# Small air gripper with two parallel jaws

## Who needs it
A firm rents out pick-and-place machines by the week. Its customers change gripping tips often, run the machines in dusty rooms and knock the jaws against fixtures. Between hires, a technician with hand tools must be able to renew what has worn.

## What it must do
- Hold a 0.1 kg part at 0.5 MPa, with tips of friction 0.2 and a safety factor of 4.
- Move each finger 2 mm, both in step, so that the part stays centred.
- Accept tips that put the gripping point up to 30 mm beyond the body.
- Run at 180 cycles a minute.
- Work from one air line at 0.35 to 0.7 MPa, and let go by itself when the air is shut off.
- Withstand 1.05 MPa.
- Bear on each finger, standing still: 58 N lengthwise, either way; 0.53 N m about the direction of travel; 0.26 N m about each of the other two axes.

## Limits
- At most 26 mm wide along the finger travel and 70 mm long.
- Grippers stand in a row across the finger travel, at a 20 mm pitch.
- At most 70 g, because several ride on one light axis.
- -10 to 70 °C.
- 4,000 a year.

## What it must fit
- Rear mount: two M3 screws at opposite corners of an 18 x 12 mm rectangle, 6 mm deep; an 11 mm spigot, under 1 mm high; a 2 mm dowel, 7.6 by 5.2 mm from the centre.
- Front and back mounts: two M3 screws, 16 mm apart.
- Side mounts: two M3 screws, 11.5 mm apart.
- Air fitting: M3 x 0.5.
- Existing tips: two M2.5 screws per finger, 5.7 mm apart. The inner faces that carry the tips stand 15 mm apart when open.
- Position switches: 4 mm round, sold separately.

## Design

## What 0.1 kg asks of each jaw

Two jaws hold the part by friction, so each must press with 0.1 x 9.81 x 4 / (2 x 0.2) = 9.8 N at 0.5 MPa. Letting go without air calls for a spring, and the air must overcome it.

The rear mount limits the cylinder. I want to bore it from the rear, through the 11 mm locating recess, so 10 mm is the practical bore. It gives 78.5 mm² x 0.5 MPa = 39 N.

The spring is 9.2 mm outside, of 0.6 mm wire with 3 working coils. Its rate is 81,500 x 0.6⁴ / (8 x 8.6³ x 3) = 0.69 N/mm. Squeezed from 15 mm to 7.6 mm open and 5.0 mm closed, it gives 5.1 N and 6.9 N. I estimate seal friction at 3 N, to be tested. At the closed end, the worst place, 39.3 - 6.9 - 3 = 29.4 N remains for both fingers. Wire of 0.7 mm would push back with 13.3 N there and leave 23 N, which is only 8.1 N per finger with tips 30 mm beyond the body.

## Turning a push into a pinch

The piston moves 2.6 mm and each finger 2.17 mm. At the closed end a finger moves 0.86 mm per millimetre of piston. Ideal linkage force is therefore 14.7 / 0.86 = 17.1 N per finger.

| Option at 0.5 MPa | Force per finger | Verdict |
|---|---|---|
| Bell cranks, rod pushed, each driving the opposite finger | 17.1 N, about 16.6 N after lever friction | chosen |
| Bell cranks, rod pulled, each driving its own finger | the 5 mm rod cuts the area to 58.9 mm²: (29.5 - 9.9) / 2 / 0.86 = 11.4 N, 7.1 N after the guide with tips 30 mm beyond the body | too weak |
| Wedge on the rod, same ratio, friction 0.1 | 14.7 / tan(40.6° + 5.7°) = 14 N, 8.7 N after the guide with the same tips | too weak |
| 8 mm bore with the chosen cranks and spring | (25.1 - 9.9) / 2 / 0.86 = 8.8 N | too weak |

The cranks pivot 8 mm either side of the rod. As the rod advances, their upper arms swing outward. Each arm must therefore pull the opposite finger, through a plate that reaches under its neighbour's base. Both inner forks lap on one cross pin in the rod's head, which keeps the fingers in step.

The stopper sleeve meets the retaining ring after 2.6 mm. An empty gripper thus puts its closing load there and not on the levers. A soft bumper ends the opening stroke.

## Keeping long tips from jamming the slide

A gripping force F at height h above the guide pins loads each guide point with F x h / 7.5, as the pins are 7.5 mm apart. The middle of the tip threads is 15.55 mm up.

- **Plain slide, friction 0.1:** 16.6 / (1 + 2 x 0.1 x 15.55 / 7.5) = 11.7 N at the tip threads, but at 30 mm beyond the body only 16.6 / (1 + 2 x 0.1 x 38.7 / 7.5) = 8.2 N is left. Too weak.
- **Sleeves rolling on the pins:** one finger bears on top of a sleeve and the other beneath it. They move opposite ways, so one sleeve rolls for both. Friction on the pin costs 0.1 x 1.25 x (2.73 / 3.3) / 1.745 = 0.059 of the load. That leaves 16.6 / (1 + 2 x 0.059 x 15.55 / 7.5) = 13.3 N at the tip threads, and 16.6 / (1 + 2 x 0.059 x 38.7 / 7.5) = 10.3 N at 30 mm beyond the body.

The drive studs are level with the pins, so their sideways push does not tilt the fingers. Spring-steel sheets line the slot and leave 0.04 mm of side play. Between the levers the finger plates bear on each other, so each is supported on both faces.

A 58 N pull on an open finger puts 58 x (9.4 + 3.75) / 7.5 = 102 N on the nearer sleeve. The guide pin then bends at about 61 MPa: 94 N mm on a 2.5 mm pin. In mid-travel, where it is thinnest, the finger's strip below its window sees about 315 MPa if taken as freely supported: 135 N mm on 2.33 x 1.05 mm. Hardened steel bears both: these stainless grades then yield above 1,000 MPa.

## Pieces for 4,000 grippers a year

| Piece | Material | Process | What that asks of the shape |
|---|---|---|---|
| Body | aluminium 6063-T6 | extruded, sawn, machined, anodised | switch grooves run lengthwise; stepped bore opens to the rear |
| Fingers, 2 | stainless 420 | metal injection moulded, hardened, ground | tracks open at both ends for the wheel; rounded roots |
| Levers, 2 | stainless 420 | blanked from 2 mm strip, milled, hardened | both forks step down from one side |
| Wear sheets, 2 | stainless 301 | stamped from 0.3 mm strip | flat, with notches open below |
| Guide sleeves, 2 | stainless 420 | turned, reamed, hardened, ground outside | play in the bore for hardening |
| Piston, rod, stopper sleeve, retaining ring | stainless 303 | turned | round steps; the rod also milled and ground |
| Return spring | spring steel | coiled | closed ends |
| Rear cover | aluminium 6061-T6 | turned, anodised | grooves reached from outside and from the pocket |
| Bumper | TPU | injection moulded | a bead that can snap in |

Pins, screws, seals, magnet and its washer, circlip, vent filter and label are bought.

## One hose, and air that must get out

The rear M3 port feeds the room behind the piston through a 1 mm passage. The other port vents the spring room through a sintered filter. There is no cable in the gripper. A ring magnet on the piston works the switches in the side grooves.

## Building it, and renewing what wears

1. Rod packing and retaining ring go in from the rear, then the piston group with its spring, the cover and the circlip.
2. The fork pin enters the rod's head through a hole in the back cheek. The levers slide on, and their pivots are pushed through both cheeks. An M2 set screw from each narrow side locks them, as pressed pivots could not be renewed without a press.
3. The fingers, nested on their sleeves, drop into the slot. Wear sheets slide down beside them and shut in the fork pin.
4. The guide pins go in and four set screws lock them.

To renew the guide, loosen those screws and push out the pins; fingers, sleeves and sheets lift out. For the seals, also draw the fork pin out with a magnet and remove the circlip. The rod's slot is open forward, so the rod leaves to the rear with the levers still in place. For the levers, take out the guide, loosen the screws in the narrow sides and push out the pivots.

## Against the brief

| Target | Verdict |
|---|---|
| 0.1 kg, factor 4 | Met at the tip threads by calculation: 13.3 N against 9.8 N. Not shown at 30 mm beyond the body: 10.3 N is only 5% over, on estimated friction, and the longer stroke below will take some of that. Friction to be tested. Seal friction of 5 N would leave 10.3 x 27.4 / 29.4 = 9.6 N at 30 mm, too little, so it must be measured before release, and seals that drag less fitted if it passes 4 N |
| 2 mm per finger | 2.17 mm empty. Gripping, play leaves about 2.02 mm at the tip threads, just under 2 with the loosest fits, and 1.9 mm at 30 mm: missed with long tips. A shorter stopper sleeve must lengthen the stroke, by an amount to be worked out for the loosest fits at 30 mm; the fingers' windows, the gap between their bases and the room below the finger plates, 0.2 mm over the levers' inner forks and 0.3 mm over the rod's head, must grow with it |
| Fingers in step | One cross pin ties them; centring within the play to be tested |
| 180 cycles/min | Two strokes at 40 mm/s take 0.13 s of the 0.33 s; opening speed to be tested |
| One line, opens without air | Closing met by calculation: at 0.35 MPa 27 N closes against 10 N. Opening hangs on the seals: 7.4 x 0.69 = 5.1 N of spring remains fully open against about 3 N of seal friction, to be tested. Friction of 5 N would leave next to nothing for opening |
| 1.05 MPa | Met by calculation: 1.05 x 5 / 2.1 = 2.5 MPa in the wall beside the switch groove; 82 N on the circlip presses its groove with 82 / 7.0 = 12 MPa. The aluminium yields at about 170 MPa |
| 58 N lengthwise | Met by calculation, as above |
| 0.26 N m tilting a finger along its travel | Met by calculation: 260 / 7.5 = 35 N per sleeve, below the 102 N case |
| 0.53 N m about the travel, 0.26 N m of twist | To be tested |
| Size and pitch | Met: 23 x 16.4 x 62.2 mm, against 26 mm wide and 70 mm long; 3.6 mm between neighbours at the 20 mm pitch |
| 70 g | 62 g estimated; to be weighed |
| -10 to 70 °C | The pins' play of 0.02 mm in the cheeks grows by about 0.002 mm when hot; seals to be tested |
| Interfaces | Met: rear threads on 18 x 12 mm, 11 mm recess 1 mm deep, 2 mm dowel hole at 7.6 by 5.2 mm, M3 pairs 16 and 11.5 mm apart, M3 port, M2.5 tip threads 5.7 mm apart on faces 15 mm apart, 4.2 mm switch grooves; the switches slide in from the rear, so they must go in before a rear mounting |
| Renewal with hand tools | Met: guide, seals, levers and pivots come out with hex keys, a punch, a magnet and circlip pliers |
| Knocks against fixtures | Not shown: the loads above are static. A blow on the longest tip must be worked out for the guide pins and the strip below the window |

Some weak spots stay open. A lost air supply drops the part. The machine therefore needs a guard that keeps people out from under the jaws' path. The slot is greased but open to dust: a run in dust must show that the guide lasts a hire, or the slot must get a cover. The bores of sleeves and levers are not finished after hardening, so each one is gauged.

The model below still has the longer stopper sleeve, with the smaller finger windows, base gap and room below the finger plates. That, the tests named in the table, the run in dust and the sum for knocks hold up its release; the guard belongs to the machine and must stand before a gripper runs there.

design.py (build123d, millimetres) builds the pieces and their assembly, and ends with product, the parts list, where each made piece names the folder of its shop programs. Its other words: bodies: what moves as one, the first standing still; joins: how the copies of a body hold; joints: a tree, each at 0 in the pose drawn; flexible: thin and springy; stops: copies that meet at the end of a range; loops: pins that close a linkage; springs: their two ends; order: each copy with the way it comes from, and how far; show: about six seconds of the product at work; stands: false if it is held, hung or bolted down; mounted: what a wall, door or bench holds; along: threaded on before the wire is fixed; part_of: the larger machine; yearly: how many are made in a year; spec: the ratings, loads, sizes and flows of such a product; drives: what moves each axis; tools: tool points with their payload; tolerances: datums, sizes and fits that matter, by piece.

FILE: design.py
"""Single-acting pneumatic parallel gripper, 10 mm bore, normally open.

Air behind the piston pushes the rod toward the fingers. The rod's cross pin swings two bell cranks outward, and each
crank draws the opposite finger inward by a stud on that finger's long plate. A spring round the rod opens them again.
"""
import math

from build123d import *


# Body profile
BODY_W = 23
BODY_T = 16.4
BODY_L = 49.5
CORNER_R = 0.4
EDGE = 0.2  # edge break round both ends
RECESS_W, RECESS_DEPTH = 9.8, 0.2  # lengthwise on front and back
CENTRE_GROOVE_W, CENTRE_GROOVE_DEPTH = 0.6, 0.2
SWITCH_D, SWITCH_MOUTH, SWITCH_X = 4.2, 3, 9.2  # grooves for 4 mm round magnetic switches

# Slot and pins
SLOT_W = 7.6
SLOT_FLOOR = 31
SLOT_LEAD = 0.3
PIN_D, PIN_L, PIN_LEAD = 2.5, 16, 0.3  # ISO 8734 pins in reamed holes
PUSH = 0.02  # play of a pin that is pushed in, after anodising
PIN_HOLE = PIN_D + PUSH  # guide pins and pivots push out by hand once their set screws are loose
ACCESS_D = 2.2  # lets the fork pin in through the back cheek
GUIDE_X, GUIDE_Z = 3.75, 40.8
PIVOT_X, PIVOT_Z = 8, 34.2
LOCK_Y = 5.9
LOCK_SCREW_L = 6
LOCK_THREAD, LOCK_DRILL = 8.3, 9  # both run out in the guide pin's hole
PIVOT_SCREW_L = 2
PIVOT_THREAD, PIVOT_DRILL = 3.1, 3.8  # from the narrow sides; both run out in the pivot's hole

# Threads, ISO 261 coarse
M3, M3_PITCH = 3, 0.5
M25, M25_PITCH, M25_CLEAR = 2.5, 0.45, 2.7
M2, M2_PITCH = 2, 0.4
DRILL_POINT = 118

# Mounting faces and ports
FRONT_X, FRONT_Z, FRONT_THREAD = 8, 27.7, 5.5  # M3 for 5 mm of screw, front and back
SIDE_Y, SIDE_Z = 5.75, 23.5  # M3 for 6 mm of screw, both narrow sides
REAR_X, REAR_Y = 9, 6  # M3 for 6 mm of screw, on a diagonal
MOUNT_THREAD, MOUNT_DRILL = 6.7, 7.5
DOWEL_X, DOWEL_Y, DOWEL_D, DOWEL_DEPTH = -7.6, 5.2, 2, 3  # H9 hole for the mount's locating pin
PORT_Y, PORT_Z, VENT_Z = 4.4, 7.5, 19  # M3 x 0.5 ports, staggered
PORT_THREAD, PORT_DRILL = 4.5, 5.5
PASSAGE_D, PASSAGE_DEPTH = 1, 10

# Cylinder
BORE = 10  # H7
BORE_END = 25.8
COVER_BORE, COVER_SEAT = 11, 3  # its mouth is the 11 +0.05 locating recess
SPIGOT_DEPTH = 1  # free depth of that recess
SEAL_LEAD, SEAL_LEAD_ANGLE = 0.35, 30  # the cylinder's lead-in opens wider than the O-ring and the piston seal
PACKING_D, PACKING_END = 8, 28.7
ROD_D = 5
RUN = 0.03  # running clearance
SLIP = 0.05  # clearance of parts that are pushed together
BREAK, LEAD = 0.2, 0.3  # edge break and lead-in of the inner pieces

# Circlip, DIN 472 11 x 1
CLIP_T, CLIP_GROOVE_D, CLIP_GROOVE_W = 1, 11.4, 1.1
CLIP_LUG, CLIP_BACK, CLIP_HOLE, CLIP_GAP = 3.3, 1.5, 1.2, 3

# Rear cover and bumper
COVER_Z = SPIGOT_DEPTH + CLIP_T
COVER_L, COVER_FLANGE_T = 4, 0.8
ORING_BORE, ORING_CORD = 8, 1  # seals in the cylinder, and passes the circlip groove without touching it
ORING_GROOVE_D, ORING_GROOVE_W, ORING_GROOVE_AT = 8.5, 1.3, 1.9  # 23% squeeze on the stretched ring
BUMPER_D, BUMPER_T, BUMPER_POCKET = 6.2, 2.1, 1.5
BUMPER_GRIP = 0.2  # oversize in its pocket
BUMPER_HOLE = 3  # lets out the air under it
BEAD_D, BEAD_T, BEAD_LEAD = 6.7, 0.6, 0.3  # snaps into the pocket's undercut
UNDERCUT_D, UNDERCUT_W = 6.8, 0.8
BUMPER_Z = COVER_Z + COVER_L - BUMPER_POCKET

# Piston, magnet and rod
STROKE = 2.6  # of the piston
PISTON_Z = BUMPER_Z + BUMPER_T
PISTON_L = 5.8
PISTON_NOSE_D, PISTON_NOSE_L = 8.6, 1.3  # keeps the air passage open
SEAL_GROOVE_D, SEAL_GROOVE_W, SEAL_GROOVE_AT = 7, 2.4, 2.2
PISTON_SINK_D = 5.6  # countersink for ISO 10642; the head lies flush and shares the bumper
PISTON_PILOT_D, PISTON_PILOT = 4.8, 1  # recess for the rod's spigot
CUP_H, CUP_LIP = 2.1, 0.15  # both cup seals: height, and each lip's preload
WASHER_BORE, WASHER_D, WASHER_T, WASHER_FITTED = 4.5, 8, 1.5, 1.2  # clamps the magnet, and seals the screw's hole on spigot and piston
MAGNET_BORE, MAGNET_D, MAGNET_T = 5, 9, 2
ROD_Z = PISTON_Z + PISTON_L - PISTON_PILOT
SPIGOT_D, SPIGOT_L = PISTON_PILOT_D - SLIP, PISTON_PILOT + WASHER_FITTED + MAGNET_T
COLLAR_D, COLLAR_T = 7.5, 1
ROD_THREAD, ROD_DRILL = 6.1, 7
PISTON_SCREW_L = 10
ROD_SLOT_W, ROD_SLOT_DEPTH, ROD_HEAD = 2.2, 5, 2  # the head ends ROD_HEAD above its pin

# Retaining ring, stopper sleeve and spring
RING_D, RING_T, RING_HOLE, RING_PILOT = 9.8, 1, 5.3, 0.6
STOPPER_D, STOPPER_FLANGE_D, STOPPER_FLANGE_T = 7.4, 9.5, 0.6
STOPPER_Z = ROD_Z + SPIGOT_L + COLLAR_T
STOPPER_L = BORE_END - RING_T - STROKE - STOPPER_Z
SPRING_D, SPRING_WIRE, SPRING_COILS, SPRING_FREE = 9.2, 0.6, 3, 15  # 5.1 N open, 6.9 N closed
SPRING_Z = STOPPER_Z + STOPPER_FLANGE_T
SPRING_L = BORE_END - RING_T - SPRING_Z

# Levers: the inner arm reaches the rod, and the shorter upper arm a stud level with the guide pins
INNER_ARM, UPPER_ARM = PIVOT_X, GUIDE_Z - PIVOT_Z
ROD_PIN_DROP, STUD_INSET = 1.2, 0.4  # when open, the fork pin stands below the pivots, and each stud inboard of its pivot
INNER_LEAN, UPPER_LEAN = math.degrees(math.atan(ROD_PIN_DROP / INNER_ARM)), math.degrees(math.atan(STUD_INSET / UPPER_ARM))
INNER_ANGLE = 180 + INNER_LEAN - UPPER_LEAN
LEVER_SWING = INNER_LEAN + math.degrees(math.atan((STROKE - ROD_PIN_DROP) / INNER_ARM))
TRAVEL = STUD_INSET + UPPER_ARM * math.tan(math.radians(LEVER_SWING - UPPER_LEAN))
GRIP_TRAVEL = 2  # each finger's rated stroke; the rest of its travel takes up play and spring under grip
LEVER_T, LAP_T, LAP_AT = 2, 0.9, 5.2  # the inner forks lap each other in the rod's head
UPPER_FORK_T, UPPER_FORK_AT = 1.7, 5.2  # thinned to clear the root of the drive stud
BOSS_R, INNER_ARM_W, UPPER_ARM_W, LEVER_ROOT_R = 2.5, 4.2, 3.6, 1
FORK_REACH, FORK_SLACK = 1.1, 0.15
LEVER_BORE, FORK_PLAY = PIN_D + RUN, RUN  # pivot and forks run free as they come from hardening
STUD_D, STUD_L, STUD_ROOT_R = 1.8, 2.1, 0.3  # each finger's drive stud is one piece with it
FORK_PIN_D, FORK_PIN_L = 2, 6  # ISO 8734; it floats in the rod's ears, shut in by the wear sheets
FORK_PIN_HOLE = FORK_PIN_D + PUSH
INNER_FORK_W, UPPER_FORK_W = FORK_PIN_D + FORK_PLAY, STUD_D + FORK_PLAY
ROD_PIN_Z, DRIVE_X = PIVOT_Z - ROD_PIN_DROP, PIVOT_X - STUD_INSET
ROD_L = ROD_PIN_Z + ROD_HEAD - ROD_Z

# Wear sheets: they stand on the slot's floor, astride the pivot pins
SHEET_T, SHEET_INSET, SHEET_HOLE, SHEET_R = 0.3, 0.2, 2.8, 0.8
SHEET_W, SHEET_H = BODY_W - 2 * SHEET_INSET, BODY_L - SLOT_LEAD - SLOT_FLOOR
SHEET_HOLES = [(side * GUIDE_X, GUIDE_Z - SLOT_FLOOR) for side in (-1, 1)]
NOTCH_W, NOTCH_H = 2.7, PIVOT_Z - SLOT_FLOOR + 1.5

# Fingers; their heights count from the guide pins
SIDE_PLAY = 0.04  # between the wear sheets
FINGER_W = SLOT_W - 2 * SHEET_T - SIDE_PLAY
OPEN_GAP, JAW_T, JAW_H = 15, 3.8, 12.5
BASE_GAP, BASE_PROUD = 4.7, 0.2
BASE_T = 3.5
TIP_HOLE_AT, TIP_HOLE_PITCH = 3, 5.7  # M2.5 for the user's tips
JAW_EDGE_R = 0.2
JAW_ROOT_R = 0.4  # a sharp root would crack in hardening
PLATE_GAP = 2.3  # the levers swing between the two plates
PLATE_FOOT, PLATE_NOSE, PLATE_CLEAR, PLATE_R, PLATE_ROOT_R = 2.9, 1.6, 1.1, 0.8, 0.5
PLATE_LEAD = 0.4  # steers the plate's foot past the levers
LAND_FROM, LAND_TO, LAND_GAP = -4, 5.2, 0.01  # between the levers the two plates bear on each other, so each is guided on both faces
TRACK_W, TRACK_DEPTH = 3.5, 1.5  # one straight ground groove for both guide sleeves, open at both ends
WINDOW_W, WINDOW_SLACK = 3.7, 0.1  # the sleeves pass through the groove's floor
ROLL = 0.01  # play of a guide sleeve in its track
SLEEVE_D, SLEEVE_BORE = TRACK_W - ROLL, PIN_D + RUN  # the bore runs free on an m6 pin as it comes from hardening
SLEEVE_L, SLEEVE_BREAK = 6.9, 0.15  # in grip each sleeve rolls under one track's flank and over the other's
JAW_IN, JAW_OUT = OPEN_GAP / 2, OPEN_GAP / 2 + JAW_T
BASE_TOP = BODY_L + BASE_PROUD - GUIDE_Z
JAW_TOP = BASE_TOP + JAW_H
TIP_HOLES = [JAW_TOP - TIP_HOLE_AT, JAW_TOP - TIP_HOLE_AT - TIP_HOLE_PITCH]
TRACK_FLOOR = TRACK_DEPTH - FINGER_W / 2
WINDOWS = [side * GUIDE_X + TRAVEL / 2 for side in (-1, 1)]
WINDOW_L = TRAVEL + 2 * WINDOW_SLACK

# Bought pieces
LABEL_W, LABEL_L, LABEL_T, LABEL_R, LABEL_Z = 6, 25, 0.08, 0.6, 21
FILTER_THREAD, FILTER_NOSE_D, FILTER_KEY = 3.5, 2.2, 1.5  # its nose seats in the cone of the vent port
LOCK_KEY, LOCK_SOCKET = 1.3, 2  # ISO 4026, set with thread locker
PIVOT_KEY, PIVOT_SOCKET = 0.9, 0.8  # ISO 4026, set with low-strength thread locker to spare the small socket
PISTON_SCREW_KEY, PISTON_SCREW_SOCKET = 1.5, 1.1  # ISO 10642, set with thread locker
SCREW_TIP = 0.3
PIN_TIP, PIN_TIP_ANGLE, PIN_END_R = 0.35, 15, 0.15

UP = (Align.CENTER, Align.CENTER, Align.MIN)
DOWN = (Align.CENTER, Align.CENTER, Align.MAX)


def point_length(d):
    """Length of a twist drill's point."""
    return d / 2 / math.tan(math.radians(DRILL_POINT / 2))


def drilled(d, depth):
    """A blind hole at each current location, ending in the drill's point."""
    Hole(d / 2, depth)
    with Locations((0, 0, -depth)):
        Cone(0, d / 2, point_length(d), align=DOWN, mode=Mode.SUBTRACT)


def tapped(d, pitch, thread, drill):
    """A blind tapped hole at each current location."""
    drilled(d - pitch, drill)
    Hole(d / 2, thread)


def circles(part, d, *heights):
    """The round edges of that diameter at those heights."""
    return part.edges().filter_by(GeomType.CIRCLE).filter_by(lambda e: abs(2 * e.radius - d) < 1e-4 and any(abs(e.arc_center.Z - z) < 1e-4 for z in heights))


def corners(sketch, *places):
    """The corners of a sketch at those places."""
    return sketch.vertices().filter_by(lambda v: any(math.dist((v.X, v.Y), p) < 1e-4 for p in places))


def body_profile():
    """The extruded section."""
    with BuildSketch() as profile:
        RectangleRounded(BODY_W, BODY_T, CORNER_R)
        with PolarLocations(BODY_T / 2, 2, start_angle=90):
            Polygon((0, -RECESS_W / 2), (0, RECESS_W / 2), (-RECESS_DEPTH, RECESS_W / 2 - RECESS_DEPTH), (-RECESS_DEPTH, CENTRE_GROOVE_W / 2), (-RECESS_DEPTH - CENTRE_GROOVE_DEPTH, 0),
                    (-RECESS_DEPTH, -CENTRE_GROOVE_W / 2), (-RECESS_DEPTH, RECESS_DEPTH - RECESS_W / 2), align=None, mode=Mode.SUBTRACT)
        with PolarLocations(SWITCH_X, 2):
            Circle(SWITCH_D / 2, mode=Mode.SUBTRACT)
            Rectangle(SWITCH_D, SWITCH_MOUTH, align=(Align.MIN, Align.CENTER), mode=Mode.SUBTRACT)
        fillet(corners(profile, *[(sx * BODY_W / 2, sy * SWITCH_MOUTH / 2) for sx in (-1, 1) for sy in (-1, 1)]), CORNER_R)
    return profile.sketch


def make_body():
    front, back = Plane.XZ.offset(BODY_T / 2), Plane(origin=(0, BODY_T / 2, 0), x_dir=(-1, 0, 0), z_dir=(0, 1, 0))
    right, left = Plane.YZ.offset(BODY_W / 2), Plane(origin=(-BODY_W / 2, 0, 0), x_dir=(0, -1, 0), z_dir=(-1, 0, 0))
    rear = Plane(origin=(0, 0, 0), x_dir=(1, 0, 0), z_dir=(0, 0, -1))
    slope = math.tan(math.radians(SEAL_LEAD_ANGLE))
    with BuildPart() as body:
        with BuildSketch():
            RectangleRounded(BODY_W, BODY_T, CORNER_R)
        extrude(amount=BODY_L)
        chamfer(body.edges().group_by(Axis.Z)[0] + body.edges().group_by(Axis.Z)[-1], EDGE)
        extrude(body_profile(), amount=BODY_L, mode=Mode.INTERSECT)
        # finger slot
        with BuildSketch(Plane.YZ):
            with BuildLine():
                Polyline((0, SLOT_FLOOR), (SLOT_W / 2, SLOT_FLOOR), (SLOT_W / 2, BODY_L - SLOT_LEAD), (SLOT_W / 2 + SLOT_LEAD, BODY_L), (0, BODY_L))
                mirror(about=Plane.YZ)
            make_face()
        extrude(amount=BODY_W, both=True, mode=Mode.SUBTRACT)
        # locating recess, cover seat, cylinder, packing seat and rod guide
        with BuildSketch(Plane.XZ):
            Polygon((0, 0), (COVER_BORE / 2 + BREAK, 0), (COVER_BORE / 2, BREAK / slope), (COVER_BORE / 2, COVER_SEAT), (BORE / 2 + SEAL_LEAD, COVER_SEAT), (BORE / 2, COVER_SEAT + SEAL_LEAD / slope),
                    (BORE / 2, BORE_END), (PACKING_D / 2 + BREAK, BORE_END), (PACKING_D / 2, BORE_END + BREAK), (PACKING_D / 2, PACKING_END),
                    (ROD_D / 2, PACKING_END), (ROD_D / 2, SLOT_FLOOR), (0, SLOT_FLOOR), align=None)
        revolve(axis=Axis.Z, mode=Mode.SUBTRACT)
        with Locations((0, 0, SPIGOT_DEPTH)):
            Cylinder(CLIP_GROOVE_D / 2, CLIP_GROOVE_W, align=UP, mode=Mode.SUBTRACT)
        # guide pins and lever pivots, in line through both cheeks
        for face in (front, back):
            with Locations(face):
                for x, z in ((GUIDE_X, GUIDE_Z), (PIVOT_X, PIVOT_Z)):
                    with Locations((-x, z), (x, z)):
                        CounterSinkHole(PIN_HOLE / 2, PIN_D / 2 + PIN_LEAD, BODY_T / 2, counter_sink_angle=90)
        # way in for the fork pin
        with Locations(back):
            with Locations((0, ROD_PIN_Z)):
                CounterSinkHole(ACCESS_D / 2, ACCESS_D / 2 + PIN_LEAD + RECESS_DEPTH, BODY_T / 2, counter_sink_angle=90)
        # set screws that lock the guide pins
        with Locations((0, 0, BODY_L)):
            with GridLocations(2 * GUIDE_X, 2 * LOCK_Y, 2, 2):
                tapped(M25, M25_PITCH, LOCK_THREAD, LOCK_DRILL)
        # set screws that lock the lever pivots, one from each narrow side
        with Locations(right, left):
            with Locations((LOCK_Y, PIVOT_Z)):
                tapped(M2, M2_PITCH, PIVOT_THREAD, PIVOT_DRILL)
        # front and back mounting, the core drilled through
        with Locations(front, back):
            with Locations((-FRONT_X, FRONT_Z), (FRONT_X, FRONT_Z)):
                Hole((M3 - M3_PITCH) / 2, BODY_T / 2)
                Hole(M3 / 2, FRONT_THREAD)
        # side and rear mounting
        with Locations(right, left):
            with Locations((-SIDE_Y, SIDE_Z), (SIDE_Y, SIDE_Z)):
                tapped(M3, M3_PITCH, MOUNT_THREAD, MOUNT_DRILL)
        with Locations(rear):
            with Locations((REAR_X, -REAR_Y), (-REAR_X, REAR_Y)):
                tapped(M3, M3_PITCH, MOUNT_THREAD, MOUNT_DRILL)
            with Locations((DOWEL_X, -DOWEL_Y)):
                Hole(DOWEL_D / 2, DOWEL_DEPTH)
        # air port and vent
        with Locations(right):
            with Locations((-PORT_Y, PORT_Z), (PORT_Y, VENT_Z)):
                tapped(M3, M3_PITCH, PORT_THREAD, PORT_DRILL)
                drilled(PASSAGE_D, PASSAGE_DEPTH)
    return body.part


def jaw_profile(stock=0):
    """Jaw and base, seen from the front; stock lies on the two faces that take the user's tips."""
    inner, outer, under = JAW_IN - stock, JAW_OUT + stock, BASE_TOP - BASE_T
    with BuildSketch() as profile:
        Polygon((BASE_GAP / 2, under), (outer, under), (outer, JAW_TOP), (inner, JAW_TOP), (inner, BASE_TOP), (BASE_GAP / 2, BASE_TOP), align=None)
        fillet(corners(profile, (inner, BASE_TOP)), JAW_ROOT_R - stock)
        fillet(corners(profile, (outer, JAW_TOP), (inner, JAW_TOP), (BASE_GAP / 2, BASE_TOP)), JAW_EDGE_R)
    return profile.sketch


def plate_profile(stock=0):
    """The plate that reaches across under the other finger's base"""
    nose, outer, under = -DRIVE_X - PLATE_NOSE, JAW_OUT + stock, BASE_TOP - BASE_T
    top = under - PLATE_CLEAR
    with BuildSketch() as profile:
        Polygon((nose, -PLATE_FOOT), (outer, -PLATE_FOOT), (outer, under), (BASE_GAP / 2, under), (BASE_GAP / 2, top), (nose, top), align=None)
        fillet(corners(profile, (nose, -PLATE_FOOT), (nose, top)), PLATE_R)
        fillet(corners(profile, (outer, -PLATE_FOOT)), PLATE_R + stock)
        fillet(corners(profile, (BASE_GAP / 2, top)), PLATE_ROOT_R)
    return profile.sketch


def plate_inside(stock=0):
    """Lead-in, land, windows and drive stud on the plate's inner face; stock lies on the land and round the stud"""
    face, land = -PLATE_GAP / 2, Plane.XZ.offset(LAND_GAP / 2 - stock)
    with BuildSketch(Plane.YZ) as lead_in:
        with Locations((face, -PLATE_FOOT)):
            Polygon((-2 * PLATE_LEAD, -PLATE_LEAD), (PLATE_LEAD, -PLATE_LEAD), (PLATE_LEAD, 2 * PLATE_LEAD), align=None)
    extrude(lead_in.sketch, amount=BODY_W, both=True, mode=Mode.SUBTRACT)
    with BuildSketch(land) as pad:
        with Locations(((LAND_FROM + LAND_TO) / 2, 0)):
            RectangleRounded(LAND_TO - LAND_FROM, 2 * PLATE_FOOT, LEAD)
    extrude(pad.sketch, amount=(PLATE_GAP - LAND_GAP) / 2 + PLATE_LEAD + stock)
    with BuildSketch(land) as windows:
        with Locations(*[(x, 0) for x in WINDOWS]):
            SlotCenterToCenter(WINDOW_L, WINDOW_W)
    extrude(windows.sketch, amount=land.origin.Y - TRACK_FLOOR, mode=Mode.SUBTRACT)
    with BuildSketch(land) as mouths:
        with Locations(*[(x, 0) for x in WINDOWS]):
            SlotCenterToCenter(WINDOW_L, WINDOW_W + 2 * (LEAD + stock))
    extrude(mouths.sketch, amount=LEAD + stock, taper=45, mode=Mode.SUBTRACT)
    with BuildSketch(Plane.XY) as stud:
        with Locations((-DRIVE_X, face)):
            Rectangle(STUD_D / 2 + stock, STUD_L, align=Align.MIN)
            Rectangle(STUD_D / 2 + stock + STUD_ROOT_R, STUD_ROOT_R, align=Align.MIN)
            with Locations((STUD_D / 2 + stock + STUD_ROOT_R, STUD_ROOT_R)):
                Circle(STUD_ROOT_R, mode=Mode.SUBTRACT)
    revolve(stud.sketch, axis=Axis((-DRIVE_X, 0, 0), (0, 1, 0)))


def make_finger():
    with BuildPart() as finger:
        extrude(Plane.XZ * jaw_profile(), amount=FINGER_W / 2, both=True)
        extrude(Plane.XZ.offset(PLATE_GAP / 2) * plate_profile(), amount=(FINGER_W - PLATE_GAP) / 2)
        fillet(finger.edges().filter_by(Axis.X).sort_by_distance((JAW_IN, -PLATE_GAP / 2, BASE_TOP - BASE_T))[0], PLATE_ROOT_R)
        plate_inside()
        # track for the guide sleeves, along the plate's outer face
        with BuildSketch(Plane.YZ):
            with Locations((-FINGER_W / 2, 0)):
                Rectangle(2 * TRACK_DEPTH, TRACK_W)
        extrude(amount=BODY_W, both=True, mode=Mode.SUBTRACT)
        # threads for the tips
        with Locations(Plane.YZ.offset(JAW_OUT)):
            with Locations(*[(0, z) for z in TIP_HOLES]):
                Hole(M25 / 2, JAW_T)
    return finger.part


LEVER_ARMS = [(INNER_ANGLE, INNER_ARM, INNER_ARM_W, INNER_FORK_W), (90, UPPER_ARM, UPPER_ARM_W, UPPER_FORK_W)]


def lever_outline():
    """Bell crank about its pivot, the upper arm along +y, before its forks are cut"""
    with BuildSketch() as outline:
        Circle(BOSS_R)
        for angle, arm, width, _ in LEVER_ARMS:
            with Locations(Rot(0, 0, angle)):
                Rectangle(arm, width, align=(Align.MIN, Align.CENTER))
                with Locations((arm, 0)):
                    Circle(width / 2)
                with Locations((arm + FORK_REACH, 0)):
                    Rectangle(width, width, align=(Align.MIN, Align.CENTER), mode=Mode.SUBTRACT)
        fillet(outline.vertices().filter_by(lambda v: math.hypot(v.X, v.Y) < UPPER_ARM / 2), LEVER_ROOT_R)
    return outline.sketch


def make_lever():
    with BuildPart() as lever:
        extrude(lever_outline(), amount=LEVER_T / 2, both=True)
        # forks with their lead-ins
        with BuildSketch():
            for angle, arm, _, fork_w in LEVER_ARMS:
                with Locations(Rot(0, 0, angle)):
                    with Locations((arm + FORK_REACH - FORK_SLACK, 0)):
                        SlotCenterToCenter(2 * FORK_REACH, fork_w)
                    with Locations((arm + FORK_REACH, 0)):
                        Polygon((-LEAD - fork_w / 2, 0), (0, -LEAD - fork_w / 2), (0, LEAD + fork_w / 2), align=None)
        extrude(amount=LEVER_T, both=True, mode=Mode.SUBTRACT)
        # both forks step down from the underside
        for angle, at, left in ((INNER_ANGLE, LAP_AT, LAP_T), (90, UPPER_FORK_AT, UPPER_FORK_T)):
            with Locations(Rot(0, 0, angle) * Pos(at, 0, LEVER_T / 2 - left)):
                Box(INNER_ARM, 2 * BOSS_R, LEVER_T, align=(Align.MIN, Align.CENTER, Align.MAX), mode=Mode.SUBTRACT)
        Hole(LEVER_BORE / 2)
        chamfer(circles(lever, LEVER_BORE, -LEVER_T / 2, LEVER_T / 2), BREAK)
    return lever.part


def sheet_corners():
    """Corners of the wear sheet, its lower edge on y = 0"""
    half, near, far = SHEET_W / 2, PIVOT_X - NOTCH_W / 2, PIVOT_X + NOTCH_W / 2
    right = [(near, 0), (near, NOTCH_H), (far, NOTCH_H), (far, 0), (half, 0), (half, SHEET_H)]
    return right + [(-x, y) for x, y in reversed(right)]


def make_wear_sheet():
    with BuildPart() as sheet:
        with BuildSketch() as flat:
            Polygon(*sheet_corners(), align=None)
            fillet(flat.vertices(), SHEET_R)
            with Locations(*SHEET_HOLES):
                Circle(SHEET_HOLE / 2, mode=Mode.SUBTRACT)
        extrude(amount=SHEET_T)
    return sheet.part


def make_guide_sleeve():
    with BuildPart() as sleeve:
        Cylinder(SLEEVE_D / 2, SLEEVE_L, align=UP)
        Hole(SLEEVE_BORE / 2)
        chamfer(sleeve.edges().filter_by(GeomType.CIRCLE), SLEEVE_BREAK)
    return sleeve.part


def make_piston():
    with BuildPart() as piston:
        Cylinder(PISTON_NOSE_D / 2, PISTON_NOSE_L, align=UP)
        with Locations((0, 0, PISTON_NOSE_L)):
            Cylinder((BORE - SLIP) / 2, PISTON_L - PISTON_NOSE_L, align=UP)
        chamfer(circles(piston, PISTON_NOSE_D, 0) + circles(piston, BORE - SLIP, PISTON_NOSE_L, PISTON_L), LEAD)
        with BuildSketch(Plane.XZ):
            with Locations((SEAL_GROOVE_D / 2, SEAL_GROOVE_AT)):
                Rectangle(BORE / 2, SEAL_GROOVE_W, align=Align.MIN)
        revolve(axis=Axis.Z, mode=Mode.SUBTRACT)
        with Locations(Rot(180, 0, 0)):
            CounterSinkHole(M25_CLEAR / 2, PISTON_SINK_D / 2, PISTON_L, counter_sink_angle=90)
        with Locations((0, 0, PISTON_L)):
            Hole(PISTON_PILOT_D / 2, PISTON_PILOT)
        chamfer(circles(piston, PISTON_PILOT_D, PISTON_L), BREAK)
    return piston.part


def make_piston_rod():
    with BuildPart() as rod:
        Cylinder(SPIGOT_D / 2, SPIGOT_L, align=UP)
        with Locations((0, 0, SPIGOT_L)):
            Cylinder(COLLAR_D / 2, COLLAR_T, align=UP)
            Cylinder((ROD_D - RUN) / 2, ROD_L - SPIGOT_L, align=UP)
        chamfer(circles(rod, SPIGOT_D, 0), LEAD)
        chamfer(circles(rod, ROD_D - RUN, ROD_L), LEAD)
        with Locations(Rot(180, 0, 0)):
            tapped(M25, M25_PITCH, ROD_THREAD, ROD_DRILL)
        # forked head and its cross hole
        with Locations((0, 0, ROD_L)):
            Box(ROD_D, ROD_SLOT_W, ROD_SLOT_DEPTH, align=DOWN, mode=Mode.SUBTRACT)
        with Locations(Plane(origin=(0, ROD_D / 2, ROD_L - ROD_HEAD), z_dir=(0, 1, 0))):
            CounterSinkHole(FORK_PIN_HOLE / 2, FORK_PIN_HOLE / 2 + LEAD, ROD_D, counter_sink_angle=90)
    return rod.part


def make_stopper_sleeve():
    with BuildPart() as sleeve:
        Cylinder(STOPPER_FLANGE_D / 2, STOPPER_FLANGE_T, align=UP)
        Cylinder(STOPPER_D / 2, STOPPER_L, align=UP)
        Hole((ROD_D + 2 * SLIP) / 2)
        chamfer(circles(sleeve, STOPPER_D, STOPPER_L) + circles(sleeve, ROD_D + 2 * SLIP, 0), BREAK)
    return sleeve.part


def make_retaining_ring():
    with BuildPart() as ring:
        Cylinder(RING_D / 2, RING_T, align=UP)
        Cylinder((PACKING_D - SLIP) / 2, RING_T + RING_PILOT, align=UP)
        Hole(RING_HOLE / 2)
        chamfer(circles(ring, RING_D, RING_T) + circles(ring, PACKING_D - SLIP, RING_T + RING_PILOT), BREAK)
    return ring.part


def make_return_spring():
    with BuildPart() as spring:
        Cylinder(SPRING_D / 2, SPRING_L, align=UP)
        Hole(SPRING_D / 2 - SPRING_WIRE)
    return spring.part


def make_rear_cover():
    with BuildPart() as cover:
        Cylinder((COVER_BORE - SLIP) / 2, COVER_FLANGE_T, align=UP)
        Cylinder((BORE - SLIP) / 2, COVER_L, align=UP)
        chamfer(circles(cover, BORE - SLIP, COVER_L), LEAD)
        with BuildSketch(Plane.XZ):
            with Locations((ORING_GROOVE_D / 2, ORING_GROOVE_AT)):
                Rectangle(ORING_CORD, ORING_GROOVE_W, align=Align.MIN)
        revolve(axis=Axis.Z, mode=Mode.SUBTRACT)
        with Locations((0, 0, COVER_L)):
            Hole(BUMPER_D / 2, BUMPER_POCKET)
        with Locations((0, 0, COVER_L - BUMPER_POCKET)):
            Cylinder(UNDERCUT_D / 2, UNDERCUT_W, align=UP, mode=Mode.SUBTRACT)
        chamfer(circles(cover, BUMPER_D, COVER_L), BREAK)
    return cover.part


def make_bumper():
    with BuildPart() as bumper:
        Cylinder((BUMPER_D + BUMPER_GRIP) / 2, BUMPER_T, align=UP)
        Cylinder(BEAD_D / 2, BEAD_T, align=UP)
        Hole(BUMPER_HOLE / 2)
        chamfer(circles(bumper, BEAD_D, 0), BEAD_LEAD)
        fillet(circles(bumper, BUMPER_D + BUMPER_GRIP, BUMPER_T), BREAK)
    return bumper.part


def cup_section(inner, outer):
    """Half section of a U-cup between two diameters: the heel on z = 0, the lips toward -z, drawn with their preload."""
    r, w = inner / 2, (outer - inner) / 2
    with BuildSketch(Plane.XZ) as section:
        Polygon((r, 0), (r, -0.5 * CUP_H), (r - CUP_LIP, -0.85 * CUP_H), (r, -CUP_H), (r + 0.25 * w, -CUP_H), (r + 0.5 * w, -0.45 * CUP_H),
                (r + 0.75 * w, -CUP_H), (r + w, -CUP_H), (r + w + CUP_LIP, -0.85 * CUP_H), (r + w, -0.5 * CUP_H), (r + w, 0), align=None)
    return section.sketch


def make_piston_seal():
    with BuildPart() as seal:
        revolve(cup_section(SEAL_GROOVE_D, BORE), axis=Axis.Z)
    return seal.part


def make_rod_packing():
    with BuildPart() as packing:
        revolve(cup_section(ROD_D, PACKING_D), axis=Axis.Z)
    return packing.part


def make_o_ring():
    with BuildPart() as ring:
        Torus((ORING_BORE + ORING_CORD) / 2, ORING_CORD / 2)
    return ring.part


def make_magnet():
    with BuildPart() as magnet:
        Cylinder(MAGNET_D / 2, MAGNET_T, align=UP)
        Hole(MAGNET_BORE / 2)
        fillet(magnet.edges().filter_by(GeomType.CIRCLE), BREAK)
    return magnet.part


def make_magnet_washer():
    with BuildPart() as washer:
        Cylinder(WASHER_D / 2, WASHER_T, align=UP)
        Hole(WASHER_BORE / 2)
    return washer.part


def make_circlip():
    outer = CLIP_GROOVE_D / 2
    reach, across = outer - CLIP_LUG + CLIP_HOLE, CLIP_GAP / 2 + CLIP_HOLE
    turn = math.asin(across / reach)
    with BuildPart() as clip:
        with BuildSketch() as flat:
            Circle(outer + CLIP_BACK)
            with Locations((0, -0.2 * CLIP_BACK)):
                Circle(outer - 0.8 * CLIP_BACK, mode=Mode.SUBTRACT)
            with Locations(Rot(0, 0, math.degrees(turn))):
                with Locations((-CLIP_GAP / 4, -outer)):
                    Rectangle(2 * CLIP_HOLE + CLIP_GAP / 2, 2 * CLIP_LUG)
            mirror(about=Plane.YZ)
            Circle(outer, mode=Mode.INTERSECT)
            Rectangle(CLIP_GAP, 2 * outer, align=(Align.CENTER, Align.MAX), mode=Mode.SUBTRACT)
            fillet(flat.vertices(), 0.2 * CLIP_BACK)
            with Locations(*[(side * across, -reach * math.cos(turn)) for side in (-1, 1)]):
                Circle(CLIP_HOLE / 2, mode=Mode.SUBTRACT)
        extrude(amount=CLIP_T)
    return clip.part


def dowel(d, length):
    """A hardened pin, its lead end on z = 0."""
    with BuildPart() as pin:
        Cone(d / 2 - PIN_TIP * math.tan(math.radians(PIN_TIP_ANGLE)), d / 2, PIN_TIP, align=UP)
        with Locations((0, 0, PIN_TIP)):
            Cylinder(d / 2, length - PIN_TIP, align=UP)
        fillet(circles(pin, d, length), PIN_END_R)
    return pin.part


def make_guide_pin():
    return dowel(PIN_D, PIN_L)


def make_pivot_pin():
    return dowel(PIN_D, PIN_L)


def make_fork_pin():
    return dowel(FORK_PIN_D, FORK_PIN_L)


def hex_socket(key, depth):
    """A hexagon socket sunk from z = 0."""
    with BuildSketch() as socket:
        RegularPolygon(key / 2, 6, major_radius=False)
    extrude(socket.sketch, amount=-depth, mode=Mode.SUBTRACT)


def make_set_screw():
    with BuildPart() as screw:
        Cylinder(M25 / 2, LOCK_SCREW_L, align=DOWN)
        chamfer(circles(screw, M25, -LOCK_SCREW_L), SCREW_TIP)
        hex_socket(LOCK_KEY, LOCK_SOCKET)
    return screw.part


def make_pivot_screw():
    with BuildPart() as screw:
        Cylinder(M2 / 2, PIVOT_SCREW_L, align=DOWN)
        chamfer(circles(screw, M2, -PIVOT_SCREW_L), SCREW_TIP)
        hex_socket(PIVOT_KEY, PIVOT_SOCKET)
    return screw.part


def make_piston_screw():
    with BuildPart() as screw:
        Cylinder(M25 / 2, PISTON_SCREW_L, align=DOWN)
        chamfer(circles(screw, M25, -PISTON_SCREW_L), SCREW_TIP)
        Cone(M25 / 2, PISTON_SINK_D / 2, (PISTON_SINK_D - M25) / 2, align=DOWN)
        hex_socket(PISTON_SCREW_KEY, PISTON_SCREW_SOCKET)
    return screw.part


def make_vent_filter():
    with BuildPart() as plug:
        Cylinder(M3 / 2, FILTER_THREAD, align=DOWN)
        Cylinder(FILTER_NOSE_D / 2, PORT_DRILL, align=DOWN)
        chamfer(circles(plug, M3, -FILTER_THREAD), SCREW_TIP)
        hex_socket(FILTER_KEY, FILTER_THREAD / 2)
    return plug.part


def make_label():
    with BuildPart() as label:
        with BuildSketch():
            RectangleRounded(LABEL_W, LABEL_L, LABEL_R)
        extrude(amount=LABEL_T)
    return label.part

if __name__ == "__main__":
    finger, lever, sheet, sleeve = make_finger(), make_lever(), make_wear_sheet(), make_guide_sleeve()
    guide_pin, pivot_pin, set_screw, pivot_screw = make_guide_pin(), make_pivot_pin(), make_set_screw(), make_pivot_screw()
    halves = [Rot(0, 0, 0), Rot(0, 0, 180)]  # the left half is the right half turned about the bore
    frontward = Rot(90, 0, 0)
    assembly = Compound(children=[
        Location() * make_body(),  # Body-1
        *[half * Pos(0, 0, GUIDE_Z) * finger for half in halves],  # Finger
        *[half * Pos(PIVOT_X, 0, PIVOT_Z) * frontward * Rot(0, 0, UPPER_LEAN) * lever for half in halves],  # Lever
        *[half * Pos(0, SHEET_T - SLOT_W / 2, SLOT_FLOOR) * frontward * sheet for half in halves],  # Wear sheet
        *[Pos(side * GUIDE_X, SLEEVE_L / 2, GUIDE_Z) * frontward * sleeve for side in (1, -1)],  # Guide sleeve
        *[Pos(side * GUIDE_X, PIN_L / 2, GUIDE_Z) * frontward * guide_pin for side in (1, -1)],  # Guide pin
        *[Pos(side * PIVOT_X, PIN_L / 2, PIVOT_Z) * frontward * pivot_pin for side in (1, -1)],  # Pivot pin
        *[Pos(sx * GUIDE_X, sy * LOCK_Y, GUIDE_Z + PIN_D / 2 + LOCK_SCREW_L) * set_screw for sx in (1, -1) for sy in (-1, 1)],  # Set screw
        *[half * Pos(PIVOT_X + PIN_D / 2 + PIVOT_SCREW_L, LOCK_Y, PIVOT_Z) * Rot(0, 90, 0) * pivot_screw for half in halves],  # Pivot screw
        Pos(0, 0, PISTON_Z) * make_piston(),  # Piston-1
        Pos(0, 0, PISTON_Z + SEAL_GROOVE_AT + SEAL_GROOVE_W) * make_piston_seal(),  # Piston seal-1
        Pos(0, 0, PISTON_Z) * Rot(180, 0, 0) * make_piston_screw(),  # Piston screw-1
        Pos(0, 0, ROD_Z + SPIGOT_L - MAGNET_T - WASHER_T) * make_magnet_washer(),  # Magnet washer-1
        Pos(0, 0, ROD_Z + SPIGOT_L - MAGNET_T) * make_magnet(),  # Magnet-1
        Pos(0, 0, ROD_Z) * make_piston_rod(),  # Piston rod-1
        Pos(0, -FORK_PIN_L / 2, ROD_PIN_Z) * Rot(-90, 0, 0) * make_fork_pin(),  # Fork pin-1
        Pos(0, 0, STOPPER_Z) * make_stopper_sleeve(),  # Stopper sleeve-1
        Pos(0, 0, SPRING_Z) * make_return_spring(),  # Return spring-1
        Pos(0, 0, BORE_END - RING_T) * make_retaining_ring(),  # Retaining ring-1
        Pos(0, 0, PACKING_END) * make_rod_packing(),  # Rod packing-1
        Pos(0, 0, COVER_Z) * make_rear_cover(),  # Rear cover-1
        Pos(0, 0, COVER_Z + ORING_GROOVE_AT + ORING_GROOVE_W / 2) * make_o_ring(),  # O-ring-1
        Pos(0, 0, BUMPER_Z) * make_bumper(),  # Bumper-1
        Pos(0, 0, SPIGOT_DEPTH) * make_circlip(),  # Circlip-1
        Pos(BODY_W / 2 - point_length(M3 - M3_PITCH - FILTER_NOSE_D), PORT_Y, VENT_Z) * Rot(0, 90, 0) * make_vent_filter(),  # Vent filter-1
        Pos(0, RECESS_DEPTH - BODY_T / 2, LABEL_Z) * frontward * make_label(),  # Label-1
    ])

INNER_SIN, INNER_COS = math.sin(math.radians(INNER_LEAN)), math.cos(math.radians(INNER_LEAN))
UPPER_SIN, UPPER_COS = math.sin(math.radians(UPPER_LEAN)), math.cos(math.radians(UPPER_LEAN))
DOWEL_PIN = f"hardened dowel pin {PIN_D} m6 x {PIN_L}, stainless C1, blackened, ISO 8734"
FRONT, BACK, TOP, REAR = [0, -1, 0], [0, 1, 0], [0, 0, 1], [0, 0, -1]

product = {
    "name": "Pneumatic parallel two-jaw gripper, single-acting, 10 mm bore",
    "yearly": 4000,
    "pieces": {
        "Body": {"folder": "body", "material": "aluminium 6063-T6", "finish": "anodised aluminium"},
        "Finger": {"folder": "finger", "material": "stainless steel 420", "finish": "blackened steel"},
        "Lever": {"folder": "lever", "material": "stainless steel 420", "finish": "stainless steel"},  # its pivot is too small to grind: it is reamed with room for the quench, and gauged after hardening
        "Wear sheet": {"folder": "wear_sheet", "material": "stainless spring steel 301", "finish": "blackened steel"},
        "Guide sleeve": {"folder": "guide_sleeve", "material": "stainless steel 420", "finish": "stainless steel"},  # its bore is too small to grind: it is reamed with room for the quench, and gauged after hardening
        "Piston": {"folder": "piston", "material": "stainless steel 303", "finish": "stainless steel"},
        "Piston rod": {"folder": "piston_rod", "material": "stainless steel 303", "finish": "stainless steel"},
        "Stopper sleeve": {"folder": "stopper_sleeve", "material": "stainless steel 303", "finish": "stainless steel"},
        "Retaining ring": {"folder": "retaining_ring", "material": "stainless steel 303", "finish": "stainless steel"},
        "Return spring": {"folder": "return_spring", "material": "spring steel", "finish": "spring steel"},  # patented wire EN 10270-1 DH
        "Rear cover": {"folder": "rear_cover", "material": "aluminium 6061-T6", "finish": "anodised aluminium"},
        "Bumper": {"folder": "bumper", "material": "TPU", "finish": "#d9c48a plastic"},
        "Guide pin": {"bought": DOWEL_PIN, "material": "hardened stainless steel, 50 HRC", "finish": "blackened steel", "grams": 0.61},
        "Pivot pin": {"bought": DOWEL_PIN, "material": "hardened stainless steel, 50 HRC", "finish": "blackened steel", "grams": 0.61},
        "Fork pin": {"bought": f"hardened dowel pin {FORK_PIN_D} m6 x {FORK_PIN_L}, steel, ISO 8734", "material": "hardened steel, 60 HRC", "finish": "ground steel", "grams": 0.15},
        "Set screw": {"bought": f"ISO4026 M{M25}x{LOCK_SCREW_L}", "finish": "blackened steel"},
        "Pivot screw": {"bought": f"ISO4026 M{M2}x{PIVOT_SCREW_L}", "finish": "blackened steel"},
        "Piston screw": {"bought": f"ISO10642 M{M25}x{PISTON_SCREW_L}", "finish": "blackened steel"},
        "Piston seal": {"bought": f"pneumatic piston U-cup seal {BORE} x {SEAL_GROOVE_D} x {CUP_H}, NBR", "material": "rubber NBR", "finish": "black rubber", "grams": 0.08},
        "Rod packing": {"bought": f"pneumatic rod U-cup seal {ROD_D} x {PACKING_D} x {CUP_H}, NBR", "material": "rubber NBR", "finish": "black rubber", "grams": 0.07},
        "O-ring": {"bought": f"ORING {ORING_BORE}x{ORING_CORD}", "material": "rubber NBR", "finish": "black rubber"},
        "Magnet": {"bought": f"ring magnet {MAGNET_D} x {MAGNET_BORE} x {MAGNET_T}, magnetised along, neodymium", "material": "neodymium magnet", "finish": "nickel", "grams": 0.65},
        "Magnet washer": {"bought": f"flat nitrile washer {WASHER_BORE} x {WASHER_D} x {WASHER_T}", "material": "rubber NBR", "finish": "black rubber", "grams": 0.06},
        "Circlip": {"bought": "bore circlip DIN 472 11 x 1, groove 11.4 x 1.1", "material": "spring steel", "finish": "blackened spring steel", "grams": 0.33, "flexible": True},
        "Vent filter": {"bought": "porous sintered bronze breather filter M3, flush", "material": "sintered bronze", "finish": "bronze", "grams": 0.18,
                        "threads": [{"male": True, "d": M3, "pitch": M3_PITCH, "from": [0, 0, 0], "to": [0, 0, -FILTER_THREAD]}]},
        "Label": {"bought": f"self-adhesive polyester label {LABEL_W} x {LABEL_L}", "material": "PET", "finish": "#f3f5fb plastic", "grams": 0.02},
    },
    "bodies": {
        "frame": ["Body-1"],
        "piston": ["Piston-1", "Piston seal-1", "Piston screw-1", "Magnet washer-1", "Magnet-1", "Piston rod-1", "Fork pin-1", "Stopper sleeve-1"],
        "right lever": ["Lever-1"],
        "left lever": ["Lever-2"],
        "right finger": ["Finger-1"],
        "left finger": ["Finger-2"],
    },
    # Beyond these, anaerobic compound locks the six set screws, and locks and seals the piston screw
    "joins": [
        ["Bumper-1", "Rear cover-1", "snap"],
        ["Circlip-1", "Body-1", "snap"],
        ["Label-1", "Body-1", "glue"],
    ],
    "joints": [
        {"name": "piston", "type": "slide", "on": "frame", "moves": "piston", "at": [0, 0, PISTON_Z + PISTON_L], "axis": TOP, "range": [0, STROKE]},
        {"name": "right lever", "type": "hinge", "on": "frame", "moves": "right lever", "at": [PIVOT_X, 0, PIVOT_Z], "axis": BACK, "range": [0, LEVER_SWING]},
        {"name": "left lever", "type": "hinge", "on": "frame", "moves": "left lever", "at": [-PIVOT_X, 0, PIVOT_Z], "axis": FRONT, "range": [0, LEVER_SWING]},
        {"name": "right finger", "type": "slide", "on": "frame", "moves": "right finger", "at": [0, 0, GUIDE_Z], "axis": [-1, 0, 0], "range": [0, TRAVEL]},
        {"name": "left finger", "type": "slide", "on": "frame", "moves": "left finger", "at": [0, 0, GUIDE_Z], "axis": [1, 0, 0], "range": [0, TRAVEL]},
    ],
    "loops": [
        {"between": ["right lever", "piston"], "type": "slot", "at": [0, (LAP_T - LEVER_T) / 2, ROD_PIN_Z], "axis": BACK, "along": [INNER_COS, 0, INNER_SIN]},
        {"between": ["left lever", "piston"], "type": "slot", "at": [0, (LEVER_T - LAP_T) / 2, ROD_PIN_Z], "axis": BACK, "along": [-INNER_COS, 0, INNER_SIN]},
        {"between": ["right lever", "left finger"], "type": "slot", "at": [DRIVE_X, 0, GUIDE_Z], "axis": BACK, "along": [-UPPER_SIN, 0, UPPER_COS]},
        {"between": ["left lever", "right finger"], "type": "slot", "at": [-DRIVE_X, 0, GUIDE_Z], "axis": BACK, "along": [UPPER_SIN, 0, UPPER_COS]},
    ],
    "stops": [
        {"joint": "piston", "at": 0, "between": ["Piston-1", "Bumper-1"]},
        {"joint": "piston", "at": STROKE, "between": ["Stopper sleeve-1", "Retaining ring-1"]},
    ],
    "springs": [{"copy": "Return spring-1", "from": ["piston", [0, 0, SPRING_Z]], "to": ["frame", [0, 0, SPRING_Z + SPRING_L]]}],
    # Supply: air at 0.35 to 0.7 MPa from the machine's 3/2 valve into the rear port; rated at 0.5 MPa. Nothing in the gripper is electric.
    # Rated and peak are pressure times piston area at 0.5 and 0.7 MPa, before spring and seals; the machine's flow control sets the speed
    "drives": [{"joint": "piston", "by": ["Body-1", "Piston-1"], "rated": 39, "peak": 55, "speed": 40}],
    # The payload holds at 0.5 MPa with tips of friction 0.2, at a safety factor of 4; it falls to 0.06 kg at 0.35 MPa, and by half again on smooth steel tips.
    "tools": [{"on": "Finger-1", "at": [JAW_IN, 0, GUIDE_Z + sum(TIP_HOLES) / 2], "payload_kg": 0.1}],
    # Bore, seals, pins, forks, tracks and lands are greased as they go in
    "order": [
        {"put": ["Body-1"]},
        {"put": ["Rod packing-1"], "from": REAR, "travel": 32},
        {"put": ["Retaining ring-1"], "from": REAR, "travel": 30},
        {"group": "piston", "steps": [
            {"put": ["Piston rod-1"]},
            {"put": ["Magnet-1"], "from": REAR, "travel": 6},
            {"put": ["Magnet washer-1"], "from": REAR, "travel": 6},
            {"put": ["Piston-1"], "from": REAR, "travel": 6},
            {"put": ["Piston screw-1"], "from": REAR, "travel": 12},
            {"put": ["Piston seal-1"], "from": REAR, "travel": 8},
            {"put": ["Stopper sleeve-1"], "from": TOP, "travel": 22},
            {"put": ["Return spring-1"], "from": TOP, "travel": 22},
        ]},
        {"put": ["@piston"], "from": REAR, "travel": 40},
        {"group": "cover", "steps": [
            {"put": ["Rear cover-1"]},
            {"put": ["O-ring-1"], "from": TOP, "travel": 6},
            {"put": ["Bumper-1"], "from": TOP, "travel": 4},
        ]},
        {"put": ["@cover"], "from": REAR, "travel": 10},
        {"put": ["Circlip-1"], "from": REAR, "travel": 5},
        {"put": ["Fork pin-1"], "from": BACK, "travel": 13},
        {"put": ["Lever-1"], "from": [INNER_COS, 0, INNER_SIN], "travel": 16},
        {"put": ["Pivot pin-1"], "from": FRONT, "travel": 18},
        {"put": ["Pivot screw-1"], "from": [1, 0, 0], "travel": 6},
        {"put": ["Lever-2"], "from": [-INNER_COS, 0, INNER_SIN], "travel": 16},
        {"put": ["Pivot pin-2"], "from": FRONT, "travel": 18},
        {"put": ["Pivot screw-2"], "from": [-1, 0, 0], "travel": 6},
        {"group": "fingers", "steps": [
            {"put": ["Finger-1"]},
            {"put": ["Guide sleeve-1", "Guide sleeve-2"], "from": BACK, "travel": 10},
            {"put": ["Finger-2"], "from": BACK, "travel": 10},
        ]},
        {"put": ["@fingers"], "from": TOP, "travel": 15},
        {"put": ["Wear sheet-1", "Wear sheet-2"], "from": TOP, "travel": 20},  # each slides down the jaws' sides into the slot's lead-in
        {"put": ["Guide pin-1", "Guide pin-2"], "from": FRONT, "travel": 18},
        {"put": ["Set screw-1", "Set screw-2", "Set screw-3", "Set screw-4"], "from": TOP, "travel": 10},
        {"put": ["Vent filter-1"], "from": [1, 0, 0], "travel": 8},
        {"put": ["Label-1"], "from": FRONT, "travel": 3},
    ],
    "show": [
        {"move": {"piston": STROKE}, "seconds": 1},
        {"move": {"piston": STROKE}, "seconds": 1},
        {"move": {"piston": 0}, "seconds": 1},
        {"move": {"piston": STROKE}, "seconds": 0.5},
        {"move": {"piston": 0}, "seconds": 0.5},
        {"move": {"piston": STROKE}, "seconds": 0.5},
        {"move": {"piston": STROKE}, "seconds": 0.5},
        {"move": {"piston": 0}, "seconds": 1},
    ],
    # Sizes hold after hardening and anodising
    "tolerances": {
        "Body": {"general": "ISO 2768-mK", "datums": [[0, BODY_T / 2 - 1, 0], [BORE / 2, 0, VENT_Z], [0, SLOT_W / 2, GUIDE_Z]],
                 "features": [{"at": [BORE / 2, 0, VENT_Z], "size": "H7", "ra": 0.4},
                              {"at": [COVER_BORE / 2, 0, COVER_SEAT - 0.4], "size": [0, 0.05], "ra": 0.8},
                              # the circlip groove to DIN 472: 11.4 H11, and no narrower than the clip
                              {"at": [CLIP_GROOVE_D / 2, 0, SPIGOT_DEPTH + CLIP_GROOVE_W / 2], "size": "H11"},
                              *[{"at": [(COVER_BORE + CLIP_GROOVE_D) / 4, 0, z], "place": 0.03} for z in (SPIGOT_DEPTH, SPIGOT_DEPTH + CLIP_GROOVE_W)],
                              {"at": [PACKING_D / 2, 0, PACKING_END - 1], "size": "H8", "ra": 0.8},
                              {"at": [ROD_D / 2, 0, SLOT_FLOOR - 1], "size": "H7", "position": 0.02, "ra": 0.8},
                              {"at": [0, -SLOT_W / 2, GUIDE_Z], "place": 0.012},
                              {"at": [GUIDE_X, 0, SLOT_FLOOR], "place": 0.05},
                              {"at": [0, (BORE + PACKING_D) / 4, BORE_END], "place": 0.05},
                              *[{"at": [side * x, y, z], "size": "H7", "position": 0.05} for side in (-1, 1)
                                for x, z, out in ((GUIDE_X, GUIDE_Z, LOCK_Y), (PIVOT_X, PIVOT_Z, BODY_T / 2 - 1)) for y in (-out, out)]]},
        "Finger": {"general": "ISO 2768-mK", "datums": [[JAW_IN, -FINGER_W / 2, BASE_TOP - BASE_T], [-GUIDE_X, TRACK_FLOOR - TRACK_DEPTH / 2, TRACK_W / 2], [JAW_IN, 0, BASE_TOP + 1]],
                   "features": [{"at": [JAW_IN, FINGER_W / 2, BASE_TOP - 1], "place": 0.005},
                                {"at": [0, -LAND_GAP / 2, LEAD - PLATE_FOOT], "place": 0.005},
                                {"at": [-GUIDE_X, TRACK_FLOOR - TRACK_DEPTH / 2, -TRACK_W / 2], "place": 0.005},
                                {"at": [STUD_D / 2 - DRIVE_X, 0, 0], "size": "js9", "position": 0.05}]},
        "Guide sleeve": {"general": "ISO 2768-fH", "datums": [[SLEEVE_D / 2, 0, SLEEVE_L / 2]],
                         "features": [{"at": [SLEEVE_D / 2, 0, SLEEVE_L / 2], "size": "h5", "ra": 0.4},
                                      {"at": [SLEEVE_BORE / 2, 0, SLEEVE_L / 2], "size": [0, 0.018], "ra": 0.8},
                                      # its length leaves it room to lean on its pin between the wear sheets
                                      {"at": [(SLEEVE_D + SLEEVE_BORE) / 4, 0, SLEEVE_L], "place": 0.03}]},
        "Lever": {"general": "ISO 2768-mK", "datums": [[0, BOSS_R, LEVER_T / 2], [LEVER_BORE / 2, 0, 0]],
                  "features": [{"at": [LEVER_BORE / 2, 0, 0], "size": [0, 0.018]},
                               # the band of each fork's root holds for its whole width
                               *[{"at": list(Vector(arm - FORK_SLACK - fork_w / 2, 0, (LEVER_T - LAP_T) / 2).rotate(Axis.Z, angle)), "size": "H9", "position": 0.05} for angle, arm, _, fork_w in LEVER_ARMS]]},
        # the strip is bought precision rolled, and the press leaves its thickness as it is
        "Wear sheet": {"general": "ISO 2768-mK", "datums": [[0, SHEET_H / 2, 0]], "features": [{"at": [0, SHEET_H / 2, SHEET_T], "place": 0.01}]},
        "Piston": {"general": "ISO 2768-fH", "datums": [[(BORE + PISTON_PILOT_D) / 4, 0, PISTON_L], [(BORE - SLIP) / 2, 0, PISTON_L - 2 * LEAD]],
                   "features": [*[{"at": [(BORE - SLIP) / 2, 0, z], "size": "h8"} for z in (PISTON_NOSE_L + 2 * LEAD, PISTON_L - 2 * LEAD)],
                                {"at": [SEAL_GROOVE_D / 2, 0, SEAL_GROOVE_AT + SEAL_GROOVE_W / 2], "size": "h9", "ra": 0.8},
                                {"at": [PISTON_PILOT_D / 2, 0, PISTON_L - PISTON_PILOT / 2], "size": "H8"}]},
        "Piston rod": {"general": "ISO 2768-fH", "datums": [[(SPIGOT_D + M25) / 4, 0, 0], [(ROD_D - RUN) / 2, 0, ROD_L / 2]],
                       "features": [{"at": [(ROD_D - RUN) / 2, 0, ROD_L / 2], "size": "h6", "ra": 0.4},
                                    {"at": [SPIGOT_D / 2, 0, SPIGOT_L / 2], "size": "h8"},
                                    {"at": [FORK_PIN_HOLE / 2, -(ROD_SLOT_W + ROD_D) / 4, ROD_L - ROD_HEAD], "size": "H7", "position": 0.05}]},
        "Rear cover": {"general": "ISO 2768-fH", "datums": [[BORE / 4, 0, 0], [(BORE - SLIP) / 2, 0, (COVER_FLANGE_T + ORING_GROOVE_AT) / 2]],
                       "features": [{"at": [(COVER_BORE - SLIP) / 2, 0, COVER_FLANGE_T / 2], "size": "h9"},
                                    *[{"at": [(BORE - SLIP) / 2, 0, z], "size": "h8"} for z in ((COVER_FLANGE_T + ORING_GROOVE_AT) / 2, COVER_L - 2 * LEAD)],
                                    {"at": [ORING_GROOVE_D / 2, 0, ORING_GROOVE_AT + ORING_GROOVE_W / 2], "size": "h9", "ra": 0.8}]},
        "Retaining ring": {"general": "ISO 2768-fH", "datums": [[(RING_D + RING_HOLE) / 4, 0, 0]],
                           "features": [{"at": [(PACKING_D - SLIP) / 2, 0, RING_T + RING_PILOT / 3], "size": "h9"}]},
        "Stopper sleeve": {"general": "ISO 2768-fH"},
    },
    "stands": False,
    "mounted": ["Body-1"],
    "part_of": "pick-and-place machine",
    "spec": {
        "size": [BODY_W, BODY_T, GUIDE_Z + JAW_TOP],
        "grams": 62,
        "celsius": [-10, 70],
        "mates": [["Body-1", "M3"], ["Finger-1", "M2.5"], ["Finger-2", "M2.5"]],
        "work": [{"drive": "piston", "by": "fluid", "out": f"{side} finger", "travel": GRIP_TRAVEL, "newtons": 16.6, "rated": 39} for side in ("right", "left")],
        "loads": [
            {"in": "Body-1", "bar": 10.5},
            {"on": "Finger-1", "newtons": 58, "way": REAR, "at": [JAW_IN + JAW_T / 2, 0, GUIDE_Z + JAW_TOP]},
            {"on": "Finger-2", "newtons": 58, "way": TOP, "at": [-JAW_IN - JAW_T / 2, 0, GUIDE_Z + JAW_TOP]},
            {"on": "Finger-1", "newtons": round(530 / (JAW_H + BASE_T / 2)), "way": FRONT, "at": [JAW_IN + JAW_T / 2, 0, GUIDE_Z + JAW_TOP]},
            {"on": "Finger-2", "newtons": round(260 / JAW_TOP), "way": [1, 0, 0], "at": [-JAW_IN - JAW_T / 2, 0, GUIDE_Z + JAW_TOP]},
        ],
        "flows": [{"of": "air", "bar": 7, "in": [BODY_W / 2 - 1, -PORT_Y, PORT_Z], "out": [0, PISTON_NOSE_D / 2, (COVER_Z + COVER_L + PISTON_Z) / 2], "bore": PASSAGE_D}],
    },
}
